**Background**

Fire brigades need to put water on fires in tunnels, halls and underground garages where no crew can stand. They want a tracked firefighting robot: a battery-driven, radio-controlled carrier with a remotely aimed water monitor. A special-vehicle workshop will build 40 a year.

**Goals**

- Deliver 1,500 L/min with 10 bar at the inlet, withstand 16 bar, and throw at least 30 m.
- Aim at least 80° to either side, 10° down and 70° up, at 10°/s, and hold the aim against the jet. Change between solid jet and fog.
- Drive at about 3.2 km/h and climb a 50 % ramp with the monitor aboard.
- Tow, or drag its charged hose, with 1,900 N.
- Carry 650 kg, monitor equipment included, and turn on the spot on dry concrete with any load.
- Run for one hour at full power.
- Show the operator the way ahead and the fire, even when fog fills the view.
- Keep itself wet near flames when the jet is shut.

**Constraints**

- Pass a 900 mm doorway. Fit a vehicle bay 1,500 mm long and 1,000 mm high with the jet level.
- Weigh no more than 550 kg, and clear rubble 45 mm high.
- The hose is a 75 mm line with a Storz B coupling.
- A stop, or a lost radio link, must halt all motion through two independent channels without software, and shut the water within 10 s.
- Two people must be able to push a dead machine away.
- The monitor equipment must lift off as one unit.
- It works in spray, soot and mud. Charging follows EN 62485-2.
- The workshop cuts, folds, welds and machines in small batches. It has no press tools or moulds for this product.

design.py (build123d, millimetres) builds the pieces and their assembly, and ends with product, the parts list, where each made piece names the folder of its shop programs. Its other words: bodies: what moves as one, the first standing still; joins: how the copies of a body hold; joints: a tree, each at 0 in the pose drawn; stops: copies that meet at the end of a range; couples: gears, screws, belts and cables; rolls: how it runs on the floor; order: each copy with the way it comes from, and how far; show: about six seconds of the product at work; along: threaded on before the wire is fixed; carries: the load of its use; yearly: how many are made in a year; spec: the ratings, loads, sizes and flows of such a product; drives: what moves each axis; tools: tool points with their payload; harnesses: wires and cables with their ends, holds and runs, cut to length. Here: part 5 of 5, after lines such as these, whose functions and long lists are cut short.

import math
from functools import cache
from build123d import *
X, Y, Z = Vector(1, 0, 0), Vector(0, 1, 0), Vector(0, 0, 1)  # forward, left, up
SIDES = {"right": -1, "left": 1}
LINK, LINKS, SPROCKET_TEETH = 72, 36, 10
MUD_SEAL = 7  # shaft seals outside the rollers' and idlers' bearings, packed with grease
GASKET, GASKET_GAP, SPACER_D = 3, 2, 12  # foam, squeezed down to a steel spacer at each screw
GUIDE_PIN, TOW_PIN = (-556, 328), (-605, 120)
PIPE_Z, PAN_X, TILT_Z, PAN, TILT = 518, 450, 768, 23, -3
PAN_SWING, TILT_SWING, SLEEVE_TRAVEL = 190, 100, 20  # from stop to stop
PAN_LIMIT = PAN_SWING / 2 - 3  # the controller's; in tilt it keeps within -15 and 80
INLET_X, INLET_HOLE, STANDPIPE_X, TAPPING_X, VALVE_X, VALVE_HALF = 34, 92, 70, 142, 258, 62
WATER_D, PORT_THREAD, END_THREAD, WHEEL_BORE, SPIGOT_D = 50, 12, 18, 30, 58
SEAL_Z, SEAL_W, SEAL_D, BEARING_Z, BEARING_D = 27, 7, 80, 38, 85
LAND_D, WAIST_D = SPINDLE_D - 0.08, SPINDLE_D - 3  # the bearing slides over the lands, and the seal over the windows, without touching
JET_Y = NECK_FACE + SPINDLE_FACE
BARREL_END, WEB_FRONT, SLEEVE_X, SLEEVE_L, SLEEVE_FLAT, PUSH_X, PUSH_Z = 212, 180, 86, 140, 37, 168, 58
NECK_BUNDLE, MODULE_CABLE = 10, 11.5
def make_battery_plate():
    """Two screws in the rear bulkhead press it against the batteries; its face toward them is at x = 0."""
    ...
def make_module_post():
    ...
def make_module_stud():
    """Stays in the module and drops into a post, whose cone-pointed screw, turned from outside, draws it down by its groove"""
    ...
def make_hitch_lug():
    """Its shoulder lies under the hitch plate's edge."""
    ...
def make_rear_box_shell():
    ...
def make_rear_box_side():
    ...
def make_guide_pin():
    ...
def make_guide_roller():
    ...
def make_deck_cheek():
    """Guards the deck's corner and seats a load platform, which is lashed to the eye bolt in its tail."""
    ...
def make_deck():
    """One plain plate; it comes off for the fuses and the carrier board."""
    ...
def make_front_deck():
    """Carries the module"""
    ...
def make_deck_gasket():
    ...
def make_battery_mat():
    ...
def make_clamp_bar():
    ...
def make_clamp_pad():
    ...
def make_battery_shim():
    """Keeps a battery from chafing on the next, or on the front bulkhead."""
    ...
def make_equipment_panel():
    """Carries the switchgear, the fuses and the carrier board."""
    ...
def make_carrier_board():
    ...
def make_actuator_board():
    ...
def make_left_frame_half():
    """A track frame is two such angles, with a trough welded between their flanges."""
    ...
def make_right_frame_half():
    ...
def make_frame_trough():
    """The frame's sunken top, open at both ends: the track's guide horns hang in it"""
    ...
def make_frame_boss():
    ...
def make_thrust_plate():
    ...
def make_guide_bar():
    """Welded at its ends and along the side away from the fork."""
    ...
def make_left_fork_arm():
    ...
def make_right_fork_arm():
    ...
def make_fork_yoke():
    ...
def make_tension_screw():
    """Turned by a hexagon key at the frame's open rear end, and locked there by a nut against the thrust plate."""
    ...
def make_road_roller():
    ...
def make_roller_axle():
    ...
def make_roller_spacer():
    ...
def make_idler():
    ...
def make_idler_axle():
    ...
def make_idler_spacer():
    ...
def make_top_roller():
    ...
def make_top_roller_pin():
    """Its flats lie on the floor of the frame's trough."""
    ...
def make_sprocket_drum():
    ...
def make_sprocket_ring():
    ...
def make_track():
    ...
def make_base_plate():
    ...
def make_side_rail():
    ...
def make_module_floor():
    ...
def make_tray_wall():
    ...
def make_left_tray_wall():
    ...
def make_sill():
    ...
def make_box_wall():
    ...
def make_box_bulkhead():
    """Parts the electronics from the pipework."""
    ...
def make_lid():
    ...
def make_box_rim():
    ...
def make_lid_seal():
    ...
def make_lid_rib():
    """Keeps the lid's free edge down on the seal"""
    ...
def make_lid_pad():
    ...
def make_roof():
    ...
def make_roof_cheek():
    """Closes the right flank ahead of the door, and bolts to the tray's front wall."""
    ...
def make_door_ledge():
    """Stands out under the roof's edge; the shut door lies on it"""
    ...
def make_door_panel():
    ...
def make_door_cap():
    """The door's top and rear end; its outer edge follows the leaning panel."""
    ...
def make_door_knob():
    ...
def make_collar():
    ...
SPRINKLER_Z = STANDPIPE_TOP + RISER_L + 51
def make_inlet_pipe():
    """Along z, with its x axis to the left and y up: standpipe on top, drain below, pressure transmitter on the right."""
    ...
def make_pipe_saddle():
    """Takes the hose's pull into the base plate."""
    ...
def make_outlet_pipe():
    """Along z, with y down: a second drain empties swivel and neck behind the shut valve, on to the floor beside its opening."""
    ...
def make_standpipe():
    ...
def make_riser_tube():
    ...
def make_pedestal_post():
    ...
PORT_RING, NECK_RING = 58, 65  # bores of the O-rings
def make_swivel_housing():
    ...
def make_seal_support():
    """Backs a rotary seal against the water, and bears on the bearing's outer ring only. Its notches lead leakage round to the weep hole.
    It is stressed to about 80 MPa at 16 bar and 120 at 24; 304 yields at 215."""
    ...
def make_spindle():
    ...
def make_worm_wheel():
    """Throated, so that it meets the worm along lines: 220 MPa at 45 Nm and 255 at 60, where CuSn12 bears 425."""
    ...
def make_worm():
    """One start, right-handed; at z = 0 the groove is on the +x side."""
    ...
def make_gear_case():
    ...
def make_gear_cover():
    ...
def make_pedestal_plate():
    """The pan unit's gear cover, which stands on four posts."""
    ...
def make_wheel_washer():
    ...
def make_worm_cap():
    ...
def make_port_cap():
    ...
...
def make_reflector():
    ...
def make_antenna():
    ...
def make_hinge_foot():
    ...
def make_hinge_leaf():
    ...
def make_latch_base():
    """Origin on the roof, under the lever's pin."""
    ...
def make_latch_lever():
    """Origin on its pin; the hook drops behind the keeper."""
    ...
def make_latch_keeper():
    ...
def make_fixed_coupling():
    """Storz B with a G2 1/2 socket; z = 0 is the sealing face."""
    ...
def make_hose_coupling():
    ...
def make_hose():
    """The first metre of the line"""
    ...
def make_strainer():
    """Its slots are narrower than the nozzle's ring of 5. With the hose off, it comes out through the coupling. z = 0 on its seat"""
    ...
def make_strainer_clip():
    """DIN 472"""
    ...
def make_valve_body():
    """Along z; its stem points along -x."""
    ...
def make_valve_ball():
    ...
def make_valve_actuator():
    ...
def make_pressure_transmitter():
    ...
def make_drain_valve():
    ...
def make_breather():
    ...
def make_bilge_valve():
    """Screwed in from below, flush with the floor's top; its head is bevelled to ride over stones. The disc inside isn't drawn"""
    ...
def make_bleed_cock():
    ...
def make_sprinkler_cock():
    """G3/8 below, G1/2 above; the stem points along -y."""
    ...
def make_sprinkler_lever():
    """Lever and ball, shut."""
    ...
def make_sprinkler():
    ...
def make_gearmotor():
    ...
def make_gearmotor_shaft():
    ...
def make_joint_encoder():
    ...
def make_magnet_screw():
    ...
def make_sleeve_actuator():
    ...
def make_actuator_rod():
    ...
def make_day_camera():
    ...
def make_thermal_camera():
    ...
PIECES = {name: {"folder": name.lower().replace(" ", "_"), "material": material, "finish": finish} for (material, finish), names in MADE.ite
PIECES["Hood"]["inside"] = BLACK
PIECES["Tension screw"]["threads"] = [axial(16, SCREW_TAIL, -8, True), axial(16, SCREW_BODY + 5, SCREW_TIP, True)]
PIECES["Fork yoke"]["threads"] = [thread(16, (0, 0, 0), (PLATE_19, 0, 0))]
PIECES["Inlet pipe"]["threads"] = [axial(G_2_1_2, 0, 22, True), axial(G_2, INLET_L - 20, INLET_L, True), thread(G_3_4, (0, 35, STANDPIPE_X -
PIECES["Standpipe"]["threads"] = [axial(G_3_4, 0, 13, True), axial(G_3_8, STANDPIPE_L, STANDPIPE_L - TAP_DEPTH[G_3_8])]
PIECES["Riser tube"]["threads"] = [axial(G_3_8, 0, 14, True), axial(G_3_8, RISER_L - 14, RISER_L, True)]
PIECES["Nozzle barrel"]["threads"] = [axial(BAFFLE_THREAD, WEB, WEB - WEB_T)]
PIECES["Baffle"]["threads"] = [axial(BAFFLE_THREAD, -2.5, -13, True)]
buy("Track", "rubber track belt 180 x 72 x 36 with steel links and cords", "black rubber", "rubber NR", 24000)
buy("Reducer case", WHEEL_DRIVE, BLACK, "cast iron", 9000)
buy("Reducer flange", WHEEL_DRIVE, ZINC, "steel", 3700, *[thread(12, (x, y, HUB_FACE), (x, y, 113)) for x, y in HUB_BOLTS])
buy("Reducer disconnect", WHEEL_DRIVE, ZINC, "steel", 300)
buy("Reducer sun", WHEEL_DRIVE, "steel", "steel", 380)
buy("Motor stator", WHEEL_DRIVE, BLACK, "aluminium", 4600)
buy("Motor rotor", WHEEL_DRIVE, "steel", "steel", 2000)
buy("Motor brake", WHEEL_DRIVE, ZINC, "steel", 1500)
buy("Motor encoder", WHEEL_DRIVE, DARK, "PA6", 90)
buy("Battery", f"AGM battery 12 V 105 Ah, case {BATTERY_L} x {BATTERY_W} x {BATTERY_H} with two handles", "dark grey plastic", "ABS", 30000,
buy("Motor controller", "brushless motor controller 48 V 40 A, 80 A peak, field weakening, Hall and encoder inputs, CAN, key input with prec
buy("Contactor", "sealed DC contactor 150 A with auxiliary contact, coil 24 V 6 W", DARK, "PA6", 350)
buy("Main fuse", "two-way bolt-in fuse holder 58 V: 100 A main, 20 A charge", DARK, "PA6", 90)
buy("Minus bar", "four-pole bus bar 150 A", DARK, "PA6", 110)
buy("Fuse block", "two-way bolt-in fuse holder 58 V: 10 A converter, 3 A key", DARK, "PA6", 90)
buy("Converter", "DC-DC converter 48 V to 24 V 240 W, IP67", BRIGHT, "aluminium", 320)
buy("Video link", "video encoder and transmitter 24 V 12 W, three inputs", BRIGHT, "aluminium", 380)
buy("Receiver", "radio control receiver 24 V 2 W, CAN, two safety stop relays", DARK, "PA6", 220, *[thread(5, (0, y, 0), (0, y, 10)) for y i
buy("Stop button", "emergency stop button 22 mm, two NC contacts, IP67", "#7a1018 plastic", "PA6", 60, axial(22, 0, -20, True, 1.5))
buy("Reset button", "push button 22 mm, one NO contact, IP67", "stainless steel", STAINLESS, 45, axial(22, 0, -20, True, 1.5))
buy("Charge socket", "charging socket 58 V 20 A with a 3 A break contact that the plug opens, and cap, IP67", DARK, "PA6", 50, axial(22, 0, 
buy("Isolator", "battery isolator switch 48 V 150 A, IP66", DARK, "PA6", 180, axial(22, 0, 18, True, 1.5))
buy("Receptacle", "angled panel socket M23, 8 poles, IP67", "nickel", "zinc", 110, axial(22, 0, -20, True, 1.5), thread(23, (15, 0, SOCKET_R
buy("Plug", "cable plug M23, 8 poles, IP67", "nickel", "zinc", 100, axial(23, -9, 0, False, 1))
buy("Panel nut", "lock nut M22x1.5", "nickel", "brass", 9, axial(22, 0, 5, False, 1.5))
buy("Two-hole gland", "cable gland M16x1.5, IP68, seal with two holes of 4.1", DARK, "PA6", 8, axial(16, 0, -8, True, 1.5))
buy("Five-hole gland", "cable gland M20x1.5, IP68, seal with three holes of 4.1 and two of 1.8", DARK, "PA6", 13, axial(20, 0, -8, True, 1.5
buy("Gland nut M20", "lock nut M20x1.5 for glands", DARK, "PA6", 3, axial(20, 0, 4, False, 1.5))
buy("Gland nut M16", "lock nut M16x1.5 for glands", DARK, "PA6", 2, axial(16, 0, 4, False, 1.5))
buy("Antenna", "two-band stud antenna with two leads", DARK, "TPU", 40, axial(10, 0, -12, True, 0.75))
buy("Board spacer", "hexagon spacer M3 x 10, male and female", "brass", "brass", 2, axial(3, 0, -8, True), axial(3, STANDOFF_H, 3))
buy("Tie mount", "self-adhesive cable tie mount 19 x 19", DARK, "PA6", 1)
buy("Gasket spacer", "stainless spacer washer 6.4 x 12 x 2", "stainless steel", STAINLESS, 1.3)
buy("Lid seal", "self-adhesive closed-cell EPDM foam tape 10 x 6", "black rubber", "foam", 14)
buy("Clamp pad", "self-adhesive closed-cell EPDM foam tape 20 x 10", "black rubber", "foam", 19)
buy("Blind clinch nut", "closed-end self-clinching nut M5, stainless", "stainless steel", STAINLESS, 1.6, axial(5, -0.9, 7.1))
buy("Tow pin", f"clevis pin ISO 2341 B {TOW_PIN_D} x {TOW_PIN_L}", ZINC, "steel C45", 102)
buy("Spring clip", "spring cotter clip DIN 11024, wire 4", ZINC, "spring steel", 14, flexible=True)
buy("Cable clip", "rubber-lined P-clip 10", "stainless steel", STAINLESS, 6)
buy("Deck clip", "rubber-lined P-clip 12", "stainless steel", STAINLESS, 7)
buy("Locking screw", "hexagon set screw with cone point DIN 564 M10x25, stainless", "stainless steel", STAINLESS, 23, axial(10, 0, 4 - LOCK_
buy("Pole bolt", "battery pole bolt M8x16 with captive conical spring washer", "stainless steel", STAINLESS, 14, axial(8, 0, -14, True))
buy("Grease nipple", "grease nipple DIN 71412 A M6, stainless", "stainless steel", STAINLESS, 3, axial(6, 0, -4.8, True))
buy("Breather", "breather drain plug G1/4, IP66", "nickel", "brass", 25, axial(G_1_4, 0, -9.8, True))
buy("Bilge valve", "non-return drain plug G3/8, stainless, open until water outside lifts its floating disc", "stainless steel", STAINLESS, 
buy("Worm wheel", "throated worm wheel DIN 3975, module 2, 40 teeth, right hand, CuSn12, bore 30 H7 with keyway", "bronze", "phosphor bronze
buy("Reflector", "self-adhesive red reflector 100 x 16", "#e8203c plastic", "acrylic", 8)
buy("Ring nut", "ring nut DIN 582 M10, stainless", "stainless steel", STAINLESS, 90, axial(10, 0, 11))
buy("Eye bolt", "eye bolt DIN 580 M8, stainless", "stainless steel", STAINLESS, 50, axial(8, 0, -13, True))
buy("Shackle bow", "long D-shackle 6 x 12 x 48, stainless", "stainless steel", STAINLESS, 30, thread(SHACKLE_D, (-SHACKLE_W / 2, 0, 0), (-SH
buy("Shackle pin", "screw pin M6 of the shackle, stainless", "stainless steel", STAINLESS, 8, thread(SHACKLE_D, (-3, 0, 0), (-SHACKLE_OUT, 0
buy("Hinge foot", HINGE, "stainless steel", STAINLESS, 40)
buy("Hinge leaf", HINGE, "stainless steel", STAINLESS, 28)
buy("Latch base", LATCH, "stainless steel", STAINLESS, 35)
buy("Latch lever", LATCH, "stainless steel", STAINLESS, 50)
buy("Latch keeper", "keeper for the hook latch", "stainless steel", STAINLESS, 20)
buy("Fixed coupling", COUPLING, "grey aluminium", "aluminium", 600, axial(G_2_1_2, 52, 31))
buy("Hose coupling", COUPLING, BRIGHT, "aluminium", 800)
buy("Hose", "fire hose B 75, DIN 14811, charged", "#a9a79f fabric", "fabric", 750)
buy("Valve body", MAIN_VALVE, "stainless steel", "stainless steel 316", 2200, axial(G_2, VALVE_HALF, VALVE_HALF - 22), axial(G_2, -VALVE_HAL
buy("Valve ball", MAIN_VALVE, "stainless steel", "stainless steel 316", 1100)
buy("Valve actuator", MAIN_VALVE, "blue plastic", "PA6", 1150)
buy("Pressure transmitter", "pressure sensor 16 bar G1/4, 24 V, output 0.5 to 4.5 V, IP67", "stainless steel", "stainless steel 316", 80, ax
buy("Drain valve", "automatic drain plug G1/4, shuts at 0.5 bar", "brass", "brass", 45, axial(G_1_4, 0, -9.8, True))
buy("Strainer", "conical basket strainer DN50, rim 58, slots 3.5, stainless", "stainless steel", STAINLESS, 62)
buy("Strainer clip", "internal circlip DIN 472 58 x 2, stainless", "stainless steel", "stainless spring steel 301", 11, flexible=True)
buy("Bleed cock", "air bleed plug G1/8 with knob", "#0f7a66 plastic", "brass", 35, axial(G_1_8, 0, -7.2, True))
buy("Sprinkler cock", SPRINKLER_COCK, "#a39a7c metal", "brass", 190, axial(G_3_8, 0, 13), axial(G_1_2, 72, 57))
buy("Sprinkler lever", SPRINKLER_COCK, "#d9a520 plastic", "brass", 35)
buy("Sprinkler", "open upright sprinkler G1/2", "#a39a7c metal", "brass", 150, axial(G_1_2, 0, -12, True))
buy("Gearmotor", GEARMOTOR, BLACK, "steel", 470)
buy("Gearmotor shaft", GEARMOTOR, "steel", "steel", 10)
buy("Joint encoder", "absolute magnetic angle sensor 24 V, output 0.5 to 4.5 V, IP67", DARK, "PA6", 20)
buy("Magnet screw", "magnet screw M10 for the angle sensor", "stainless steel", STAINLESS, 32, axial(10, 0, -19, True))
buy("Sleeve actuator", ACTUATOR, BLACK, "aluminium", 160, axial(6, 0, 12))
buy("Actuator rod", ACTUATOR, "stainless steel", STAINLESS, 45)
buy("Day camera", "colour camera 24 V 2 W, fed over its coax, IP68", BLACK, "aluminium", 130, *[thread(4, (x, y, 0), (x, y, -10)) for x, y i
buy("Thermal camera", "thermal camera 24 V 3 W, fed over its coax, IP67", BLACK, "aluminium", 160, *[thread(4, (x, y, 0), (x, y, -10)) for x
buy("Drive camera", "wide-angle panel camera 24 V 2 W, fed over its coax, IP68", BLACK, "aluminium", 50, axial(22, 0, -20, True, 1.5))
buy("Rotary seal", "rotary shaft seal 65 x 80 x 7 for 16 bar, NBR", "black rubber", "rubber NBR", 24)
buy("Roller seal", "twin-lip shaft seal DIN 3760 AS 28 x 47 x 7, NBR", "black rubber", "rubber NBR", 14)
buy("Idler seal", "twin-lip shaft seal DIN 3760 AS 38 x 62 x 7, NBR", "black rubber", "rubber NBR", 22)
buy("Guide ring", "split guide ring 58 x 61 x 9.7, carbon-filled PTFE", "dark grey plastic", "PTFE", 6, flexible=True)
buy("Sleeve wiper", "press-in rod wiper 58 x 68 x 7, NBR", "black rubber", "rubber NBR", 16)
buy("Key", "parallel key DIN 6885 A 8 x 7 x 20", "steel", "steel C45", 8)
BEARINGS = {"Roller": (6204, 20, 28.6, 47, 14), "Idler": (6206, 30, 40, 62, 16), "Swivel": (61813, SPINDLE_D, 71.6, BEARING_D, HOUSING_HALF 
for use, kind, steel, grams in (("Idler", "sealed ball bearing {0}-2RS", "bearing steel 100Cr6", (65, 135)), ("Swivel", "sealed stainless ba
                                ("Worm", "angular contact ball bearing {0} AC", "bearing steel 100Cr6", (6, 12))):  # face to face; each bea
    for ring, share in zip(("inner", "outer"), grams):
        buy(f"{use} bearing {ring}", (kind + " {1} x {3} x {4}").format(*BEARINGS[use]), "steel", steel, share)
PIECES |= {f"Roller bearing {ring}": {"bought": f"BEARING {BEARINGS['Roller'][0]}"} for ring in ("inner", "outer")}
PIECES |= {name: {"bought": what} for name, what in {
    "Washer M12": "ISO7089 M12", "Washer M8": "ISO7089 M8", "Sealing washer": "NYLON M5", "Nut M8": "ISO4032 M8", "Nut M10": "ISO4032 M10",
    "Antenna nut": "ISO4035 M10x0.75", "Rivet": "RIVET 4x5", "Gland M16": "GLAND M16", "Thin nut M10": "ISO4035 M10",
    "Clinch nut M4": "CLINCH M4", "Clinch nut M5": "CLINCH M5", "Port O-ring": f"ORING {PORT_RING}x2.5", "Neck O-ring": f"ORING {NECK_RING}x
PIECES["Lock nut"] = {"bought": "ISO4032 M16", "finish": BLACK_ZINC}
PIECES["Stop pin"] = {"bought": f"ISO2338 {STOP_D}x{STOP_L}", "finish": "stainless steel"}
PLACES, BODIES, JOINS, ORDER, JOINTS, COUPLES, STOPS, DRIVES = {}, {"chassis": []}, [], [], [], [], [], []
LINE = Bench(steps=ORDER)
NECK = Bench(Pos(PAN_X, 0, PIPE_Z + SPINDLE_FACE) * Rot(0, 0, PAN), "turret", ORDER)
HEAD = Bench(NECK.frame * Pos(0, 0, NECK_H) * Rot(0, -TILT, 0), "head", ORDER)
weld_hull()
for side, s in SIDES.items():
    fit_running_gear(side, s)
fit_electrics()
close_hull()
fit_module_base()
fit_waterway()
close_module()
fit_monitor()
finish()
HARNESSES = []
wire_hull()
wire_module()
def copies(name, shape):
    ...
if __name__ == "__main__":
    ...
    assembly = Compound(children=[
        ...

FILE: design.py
        *copies("Hitch lug", make_hitch_lug()),  # Hitch lug
        *copies("Bilge valve", make_bilge_valve()),  # Bilge valve
        *copies("Left frame half", make_left_frame_half()),  # Left frame half
        *copies("Right frame half", make_right_frame_half()),  # Right frame half
        *copies("Frame trough", make_frame_trough()),  # Frame trough
        *copies("Frame boss", make_frame_boss()),  # Frame boss
        *copies("Thrust plate", make_thrust_plate()),  # Thrust plate
        *copies("Guide bar", make_guide_bar()),  # Guide bar
        *copies("Top roller pin", make_top_roller_pin()),  # Top roller pin
        *copies("Top roller", make_top_roller()),  # Top roller
        *copies("Button screw M6x16", make_screw("ISO7380", 6, 16)),  # Button screw M6x16
        *copies("Fork yoke", make_fork_yoke()),  # Fork yoke
        *copies("Right fork arm", make_right_fork_arm()),  # Right fork arm
        *copies("Left fork arm", make_left_fork_arm()),  # Left fork arm
        *copies("Idler", make_idler()),  # Idler
        *copies("Idler axle", make_idler_axle()),  # Idler axle
        *copies("Idler bearing inner", make_inner_ring(*BEARINGS["Idler"])),  # Idler bearing inner
        *copies("Idler bearing outer", make_outer_ring(*BEARINGS["Idler"])),  # Idler bearing outer
        *copies("Idler spacer", make_idler_spacer()),  # Idler spacer
        *copies("Idler seal", make_ring(38, 62, MUD_SEAL)),  # Idler seal
        *copies("Sunk screw M10x30", make_screw("ISO10642", 10, 30)),  # Sunk screw M10x30
        *copies("Tension screw", make_tension_screw()),  # Tension screw
        *copies("Lock nut", make_nut(16, 24, 14.8)),  # Lock nut
        *copies("Road roller", make_road_roller()),  # Road roller
        *copies("Roller axle", make_roller_axle()),  # Roller axle
        *copies("Roller bearing inner", make_inner_ring(*BEARINGS["Roller"])),  # Roller bearing inner
        *copies("Roller bearing outer", make_outer_ring(*BEARINGS["Roller"])),  # Roller bearing outer
        *copies("Roller spacer", make_roller_spacer()),  # Roller spacer
        *copies("Roller seal", make_ring(28, 47, MUD_SEAL)),  # Roller seal
        *copies("Washer M12", make_ring(13, 24, 2.5)),  # Washer M12
        *copies("Hex bolt M12x30", make_screw("ISO4017", 12, 30)),  # Hex bolt M12x30
        *copies("Reducer case", make_reducer_case()),  # Reducer case
        *copies("Reducer flange", make_reducer_flange()),  # Reducer flange
        *copies("Reducer disconnect", make_reducer_disconnect()),  # Reducer disconnect
        *copies("Reducer sun", make_reducer_sun()),  # Reducer sun
        *copies("Motor stator", make_motor_stator()),  # Motor stator
        *copies("Motor rotor", make_motor_rotor()),  # Motor rotor
        *copies("Motor brake", make_motor_brake()),  # Motor brake
        *copies("Motor encoder", make_motor_encoder()),  # Motor encoder
        *copies("Cap screw M8x20", make_screw("ISO4762", 8, 20)),  # Cap screw M8x20
        *copies("Sprocket drum", make_sprocket_drum()),  # Sprocket drum
        *copies("Sprocket ring", make_sprocket_ring()),  # Sprocket ring
        *copies("Track", make_track()),  # Track
        *copies("Stop button", make_stop_button()),  # Stop button
        *copies("Panel nut", make_nut(22, 27, 5)),  # Panel nut
        *copies("Reset button", make_reset_button()),  # Reset button
        *copies("Charge socket", make_charge_socket()),  # Charge socket
        *copies("Receptacle", make_receptacle()),  # Receptacle
        *copies("Isolator", make_isolator()),  # Isolator
        *copies("Equipment panel", make_equipment_panel()),  # Equipment panel
        *copies("Motor controller", make_motor_controller()),  # Motor controller
        *copies("Cap screw M4x8", make_screw("ISO4762", 4, 8)),  # Cap screw M4x8
        *copies("Cap screw M4x10", make_screw("ISO4762", 4, 10)),  # Cap screw M4x10
        *copies("Contactor", make_contactor()),  # Contactor
        *copies("Minus bar", make_minus_bar()),  # Minus bar
        *copies("Main fuse", make_main_fuse()),  # Main fuse
        *copies("Fuse block", make_fuse_block()),  # Fuse block
        *copies("Converter", make_converter()),  # Converter
        *copies("Board spacer", make_board_spacer()),  # Board spacer
        *copies("Carrier board", make_carrier_board()),  # Carrier board
        *copies("Cap screw M3x6", make_screw("ISO4762", 3, 6)),  # Cap screw M3x6
        *copies("Battery mat", make_battery_mat()),  # Battery mat
        *copies("Battery", make_battery()),  # Battery
        *copies("Battery shim", make_battery_shim()),  # Battery shim
        *copies("Battery plate", make_battery_plate()),  # Battery plate
        *copies("Hex bolt M10x40", make_screw("ISO4017", 10, 40)),  # Hex bolt M10x40
        *copies("Pole bolt", make_pole_bolt()),  # Pole bolt
        *copies("Clamp bar", make_clamp_bar()),  # Clamp bar
        *copies("Clamp pad", make_clamp_pad()),  # Clamp pad
        *copies("Washer M8", make_ring(8.4, 16, 1.6)),  # Washer M8
        *copies("Cap screw M8x40", make_screw("ISO4762", 8, 40)),  # Cap screw M8x40
        *copies("Tie mount", make_tie_mount()),  # Tie mount
        *copies("Deck", make_deck()),  # Deck
        *copies("Front deck", make_front_deck()),  # Front deck
        *copies("Deck clip", make_cable_clip(MODULE_CABLE)),  # Deck clip
        *copies("Module post", make_module_post()),  # Module post
        *copies("Deck gasket", make_deck_gasket()),  # Deck gasket
        *copies("Gasket spacer", make_ring(6.4, SPACER_D, GASKET_GAP)),  # Gasket spacer
        *copies("Sunk screw M6x20", make_screw("ISO10642", 6, 20)),  # Sunk screw M6x20
        *copies("Rear box shell", make_rear_box_shell()),  # Rear box shell
        *copies("Rear box side", make_rear_box_side()),  # Rear box side
        *copies("Guide pin", make_guide_pin()),  # Guide pin
        *copies("Guide roller", make_guide_roller()),  # Guide roller
        *copies("Button screw M8x16", make_screw("ISO7380", 8, 16)),  # Button screw M8x16
        *copies("Deck cheek", make_deck_cheek()),  # Deck cheek
        *copies("Button screw M8x35", make_screw("ISO7380", 8, 35)),  # Button screw M8x35
        *copies("Eye bolt", make_eye_bolt()),  # Eye bolt
        *copies("Shackle bow", make_shackle_bow()),  # Shackle bow
        *copies("Shackle pin", make_shackle_pin()),  # Shackle pin
        *copies("Button screw M10x10", make_screw("ISO7380", 10, 10)),  # Button screw M10x10
        *copies("Button screw M6x8", make_screw("ISO7380", 6, 8)),  # Button screw M6x8
        *copies("Reflector", make_reflector()),  # Reflector
        *copies("Tow pin", make_tow_pin()),  # Tow pin
        *copies("Spring clip", make_spring_clip()),  # Spring clip
        *copies("Module floor", make_module_floor()),  # Module floor
        *copies("Box wall", make_box_wall()),  # Box wall
        *copies("Box bulkhead", make_box_bulkhead()),  # Box bulkhead
        *copies("Box rim", make_box_rim()),  # Box rim
        *copies("Left tray wall", make_left_tray_wall()),  # Left tray wall
        *copies("Tray wall", make_tray_wall()),  # Tray wall
        *copies("Sill", make_sill()),  # Sill
        *copies("Base plate", make_base_plate()),  # Base plate
        *copies("Side rail", make_side_rail()),  # Side rail
        *copies("Sunk screw M6x16", make_screw("ISO10642", 6, 16)),  # Sunk screw M6x16
        *copies("Button screw M10x25", make_screw("ISO7380", 10, 25)),  # Button screw M10x25
        *copies("Ring nut", make_ring_nut()),  # Ring nut
        *copies("Module stud", make_module_stud()),  # Module stud
        *copies("Locking screw", make_locking_screw()),  # Locking screw
        *copies("Breather", make_breather()),  # Breather
        *copies("Drive camera", make_drive_camera()),  # Drive camera
        *copies("Thin nut M10", make_nut(10, 16, 5)),  # Thin nut M10
        *copies("Two-hole gland", make_gland(16, 8.4, 19, 25)),  # Two-hole gland
        *copies("Five-hole gland", make_gland(20, 9.6, 24, 28)),  # Five-hole gland
        *copies("Gland nut M20", make_nut(20, 26, 4)),  # Gland nut M20
        *copies("Gland M16", make_gland(16, 10, 19, 25)),  # Gland M16
        *copies("Gland nut M16", make_nut(16, 20, 4)),  # Gland nut M16
        *copies("Blind clinch nut", make_blind_clinch_nut()),  # Blind clinch nut
        *copies("Actuator board", make_actuator_board()),  # Actuator board
        *copies("Video link", make_video_link()),  # Video link
        *copies("Cap screw M4x16", make_screw("ISO4762", 4, 16)),  # Cap screw M4x16
        *copies("Receiver", make_receiver()),  # Receiver
        *copies("Sealing washer", make_ring(5.3, 10, 1)),  # Sealing washer
        *copies("Button screw M5x12", make_screw("ISO7380", 5, 12)),  # Button screw M5x12
        *copies("Inlet pipe", make_inlet_pipe()),  # Inlet pipe
        *copies("Pipe saddle", make_pipe_saddle()),  # Pipe saddle
        *copies("Swivel housing", make_swivel_housing()),  # Swivel housing
        *copies("Rotary seal", make_ring(LAND_D, SEAL_D, SEAL_W)),  # Rotary seal
        *copies("Seal support", make_seal_support()),  # Seal support
        *copies("Spindle", make_spindle()),  # Spindle
        *copies("Stop pin", make_stop_pin()),  # Stop pin
        *copies("Swivel bearing inner", make_inner_ring(*BEARINGS["Swivel"])),  # Swivel bearing inner
        *copies("Swivel bearing outer", make_outer_ring(*BEARINGS["Swivel"])),  # Swivel bearing outer
        *copies("Key", make_key()),  # Key
        *copies("Worm wheel", make_worm_wheel()),  # Worm wheel
        *copies("Wheel washer", make_wheel_washer()),  # Wheel washer
        *copies("Magnet screw", make_magnet_screw()),  # Magnet screw
        *copies("Gear case", make_gear_case()),  # Gear case
        *copies("Worm", make_worm()),  # Worm
        *copies("Worm bearing inner", make_inner_ring(*BEARINGS["Worm"])),  # Worm bearing inner
        *copies("Worm bearing outer", make_outer_ring(*BEARINGS["Worm"])),  # Worm bearing outer
        *copies("Worm cap", make_worm_cap()),  # Worm cap
        *copies("Grease nipple", make_grease_nipple()),  # Grease nipple
        *copies("Gearmotor", make_gearmotor()),  # Gearmotor
        *copies("Gearmotor shaft", make_gearmotor_shaft()),  # Gearmotor shaft
        *copies("Cap screw M4x12", make_screw("ISO4762", 4, 12)),  # Cap screw M4x12
        *copies("Port O-ring", make_o_ring(PORT_RING)),  # Port O-ring
        *copies("Pedestal plate", make_pedestal_plate()),  # Pedestal plate
        *copies("Cap screw M6x55", make_screw("ISO4762", 6, 55)),  # Cap screw M6x55
        *copies("Joint encoder", make_joint_encoder()),  # Joint encoder
        *copies("Port cap", make_port_cap()),  # Port cap
        *copies("Cap screw M6x20", make_screw("ISO4762", 6, 20)),  # Cap screw M6x20
        *copies("Outlet pipe", make_outlet_pipe()),  # Outlet pipe
        *copies("Valve body", make_valve_body()),  # Valve body
        *copies("Valve actuator", make_valve_actuator()),  # Valve actuator
        *copies("Valve ball", make_valve_ball()),  # Valve ball
        *copies("Drain valve", make_drain_valve()),  # Drain valve
        *copies("Strainer", make_strainer()),  # Strainer
        *copies("Strainer clip", make_strainer_clip()),  # Strainer clip
        *copies("Pedestal post", make_pedestal_post()),  # Pedestal post
        *copies("Pressure transmitter", make_pressure_transmitter()),  # Pressure transmitter
        *copies("Roof", make_roof()),  # Roof

        *copies("Roof cheek", make_roof_cheek()),  # Roof cheek
        *copies("Door ledge", make_door_ledge()),  # Door ledge
        *copies("Clinch nut M4", make_clinch_nut(4)),  # Clinch nut M4
        *copies("Clinch nut M5", make_clinch_nut(5)),  # Clinch nut M5
        *copies("Latch base", make_latch_base()),  # Latch base
        *copies("Latch lever", make_latch_lever()),  # Latch lever
        *copies("Rivet", make_rivet()),  # Rivet
        *copies("Button screw M5x10", make_screw("ISO7380", 5, 10)),  # Button screw M5x10
        *copies("Collar", make_collar()),  # Collar
        *copies("Button screw M4x10", make_screw("ISO7380", 4, 10)),  # Button screw M4x10
        *copies("Door panel", make_door_panel()),  # Door panel
        *copies("Door cap", make_door_cap()),  # Door cap
        *copies("Latch keeper", make_latch_keeper()),  # Latch keeper
        *copies("Door knob", make_door_knob()),  # Door knob
        *copies("Hinge foot", make_hinge_foot()),  # Hinge foot
        *copies("Hinge leaf", make_hinge_leaf()),  # Hinge leaf
        *copies("Standpipe", make_standpipe()),  # Standpipe
        *copies("Bleed cock", make_bleed_cock()),  # Bleed cock
        *copies("Riser tube", make_riser_tube()),  # Riser tube
        *copies("Sprinkler cock", make_sprinkler_cock()),  # Sprinkler cock
        *copies("Sprinkler lever", make_sprinkler_lever()),  # Sprinkler lever
        *copies("Sprinkler", make_sprinkler()),  # Sprinkler
        *copies("Fixed coupling", make_fixed_coupling()),  # Fixed coupling
        *copies("Hose coupling", make_hose_coupling()),  # Hose coupling
        *copies("Hose", make_hose()),  # Hose
        *copies("Neck", make_neck()),  # Neck
        *copies("Neck O-ring", make_o_ring(NECK_RING)),  # Neck O-ring
        *copies("Gear cover", make_gear_cover()),  # Gear cover
        *copies("Cable clip", make_cable_clip(NECK_BUNDLE)),  # Cable clip
        *copies("Button screw M5x8", make_screw("ISO7380", 5, 8)),  # Button screw M5x8
        *copies("Nozzle barrel", make_nozzle_barrel()),  # Nozzle barrel
        *copies("Cradle", make_cradle()),  # Cradle
        *copies("Cradle rib", make_cradle_rib()),  # Cradle rib
        *copies("Day camera", make_day_camera()),  # Day camera
        *copies("Thermal camera", make_thermal_camera()),  # Thermal camera
        *copies("Sleeve actuator", make_sleeve_actuator()),  # Sleeve actuator
        *copies("Actuator rod", make_actuator_rod()),  # Actuator rod
        *copies("Button screw M6x12", make_screw("ISO7380", 6, 12)),  # Button screw M6x12
        *copies("Sleeve O-ring", make_o_ring(SLEEVE_ROD)),  # Sleeve O-ring
        *copies("Guide ring", make_guide_ring()),  # Guide ring
        *copies("Sleeve wiper", make_ring(BARREL_D, WIPER_D, WIPER_W)),  # Sleeve wiper
        *copies("Nozzle sleeve", make_nozzle_sleeve()),  # Nozzle sleeve
        *copies("Cap screw M5x35", make_screw("ISO4762", 5, 35)),  # Cap screw M5x35
        *copies("Baffle", make_baffle()),  # Baffle
        *copies("Hood", make_hood()),  # Hood
        *copies("Hood brace", make_hood_brace()),  # Hood brace
        *copies("Button screw M4x8", make_screw("ISO7380", 4, 8)),  # Button screw M4x8
        *copies("Sight", make_sight()),  # Sight
        *copies("Sunk screw M4x12", make_screw("ISO10642", 4, 12)),  # Sunk screw M4x12
        *copies("Lid seal", make_lid_seal()),  # Lid seal
        *copies("Lid", make_lid()),  # Lid
        *copies("Lid rib", make_lid_rib()),  # Lid rib
        *copies("Lid pad", make_lid_pad()),  # Lid pad
        *copies("Antenna", make_antenna()),  # Antenna
        *copies("Antenna nut", make_nut(10, 16, 5)),  # Antenna nut
        *copies("Plug", make_plug()),  # Plug
    ])


def driven(distance):
    return {"roll": distance, **{f"{side} drive": 360 * distance / (LINK * SPROCKET_TEETH) for side in SIDES}}


product = {
    "name": "Tracked firefighting robot",
    "yearly": 40,
    "pieces": PIECES,
    "bodies": BODIES,
    "joins": JOINS,
    "joints": JOINTS,
    "stops": STOPS,
    "couples": COUPLES,
    "drives": DRIVES,
    "rolls": {"along": LINE.way(X), "wheels": []},
    "tools": [{"on": "Nozzle barrel-1", "at": HEAD.at(BARREL_END, JET_Y, 0), "payload_kg": 1}],  # the water that stands in the head
    "carries": [{"on": ["Deck-1"], "newtons": 5800}],  # the carrier's payload of 650 kg, less the module's 60
    "harnesses": HARNESSES,
    "order": ORDER,
    "show": [{"move": {**driven(500), "valve": 90, "pan": -PAN}, "seconds": 1.5},
             {"move": {"tilt": 50, "valve": 0, "sleeve": SLEEVE_TRAVEL}, "seconds": 1.2},
             {"move": {"pan": -PAN - PAN_LIMIT, "tilt": 25}, "seconds": 1},
             {"move": {"pan": PAN_LIMIT - PAN, "sleeve": 0}, "seconds": 1.3},
             {"move": {**driven(0), "pan": 0, "tilt": 0}, "seconds": 1.5}],
    "spec": {
        "grams": 470000,
        "volts": 48,
        "watts": 3240,
        "run_hours": 1,  # asked for at full power; 105 Ah gives about 50 minutes of that, or about three hours of driving on level ground
        "flows": [{"of": "water", "bar": 10, "in": LINE.at(INLET_X - 60, 0, PIPE_Z), "out": HEAD.at(BARREL_END - 4, JET_Y, (WATER_D + BAFFLE_D) / 4),
                   "open": {"valve": 0}, "shut": {"valve": 90}},
                  {"of": "water", "bar": 10, "in": LINE.at(INLET_X - 60, 0, PIPE_Z), "out": LINE.at(STANDPIPE_X, 0, SPRINKLER_Z + 28),
                   "open": {"valve": 90, "sprinkler cock": 90}, "shut": {"valve": 90, "sprinkler cock": 0}}],
        "loads": [{"on": "Nozzle barrel-1", "newtons": 1400, "way": HEAD.way(-X), "at": HEAD.at(BARREL_END, JET_Y, 0)},  # the jet's recoil at 16 bar and 1900 L/min
                  {"on": "Tow pin-1", "newtons": 1900, "way": LINE.way(-X), "at": LINE.at(TOW_PIN[0], 0, TOW_PIN[1])},  # towing
                  {"on": "Fixed coupling-1", "newtons": 1900, "way": LINE.way(-X), "at": LINE.at(INLET_X, 0, PIPE_Z)}],  # dragging the hose
    },
}
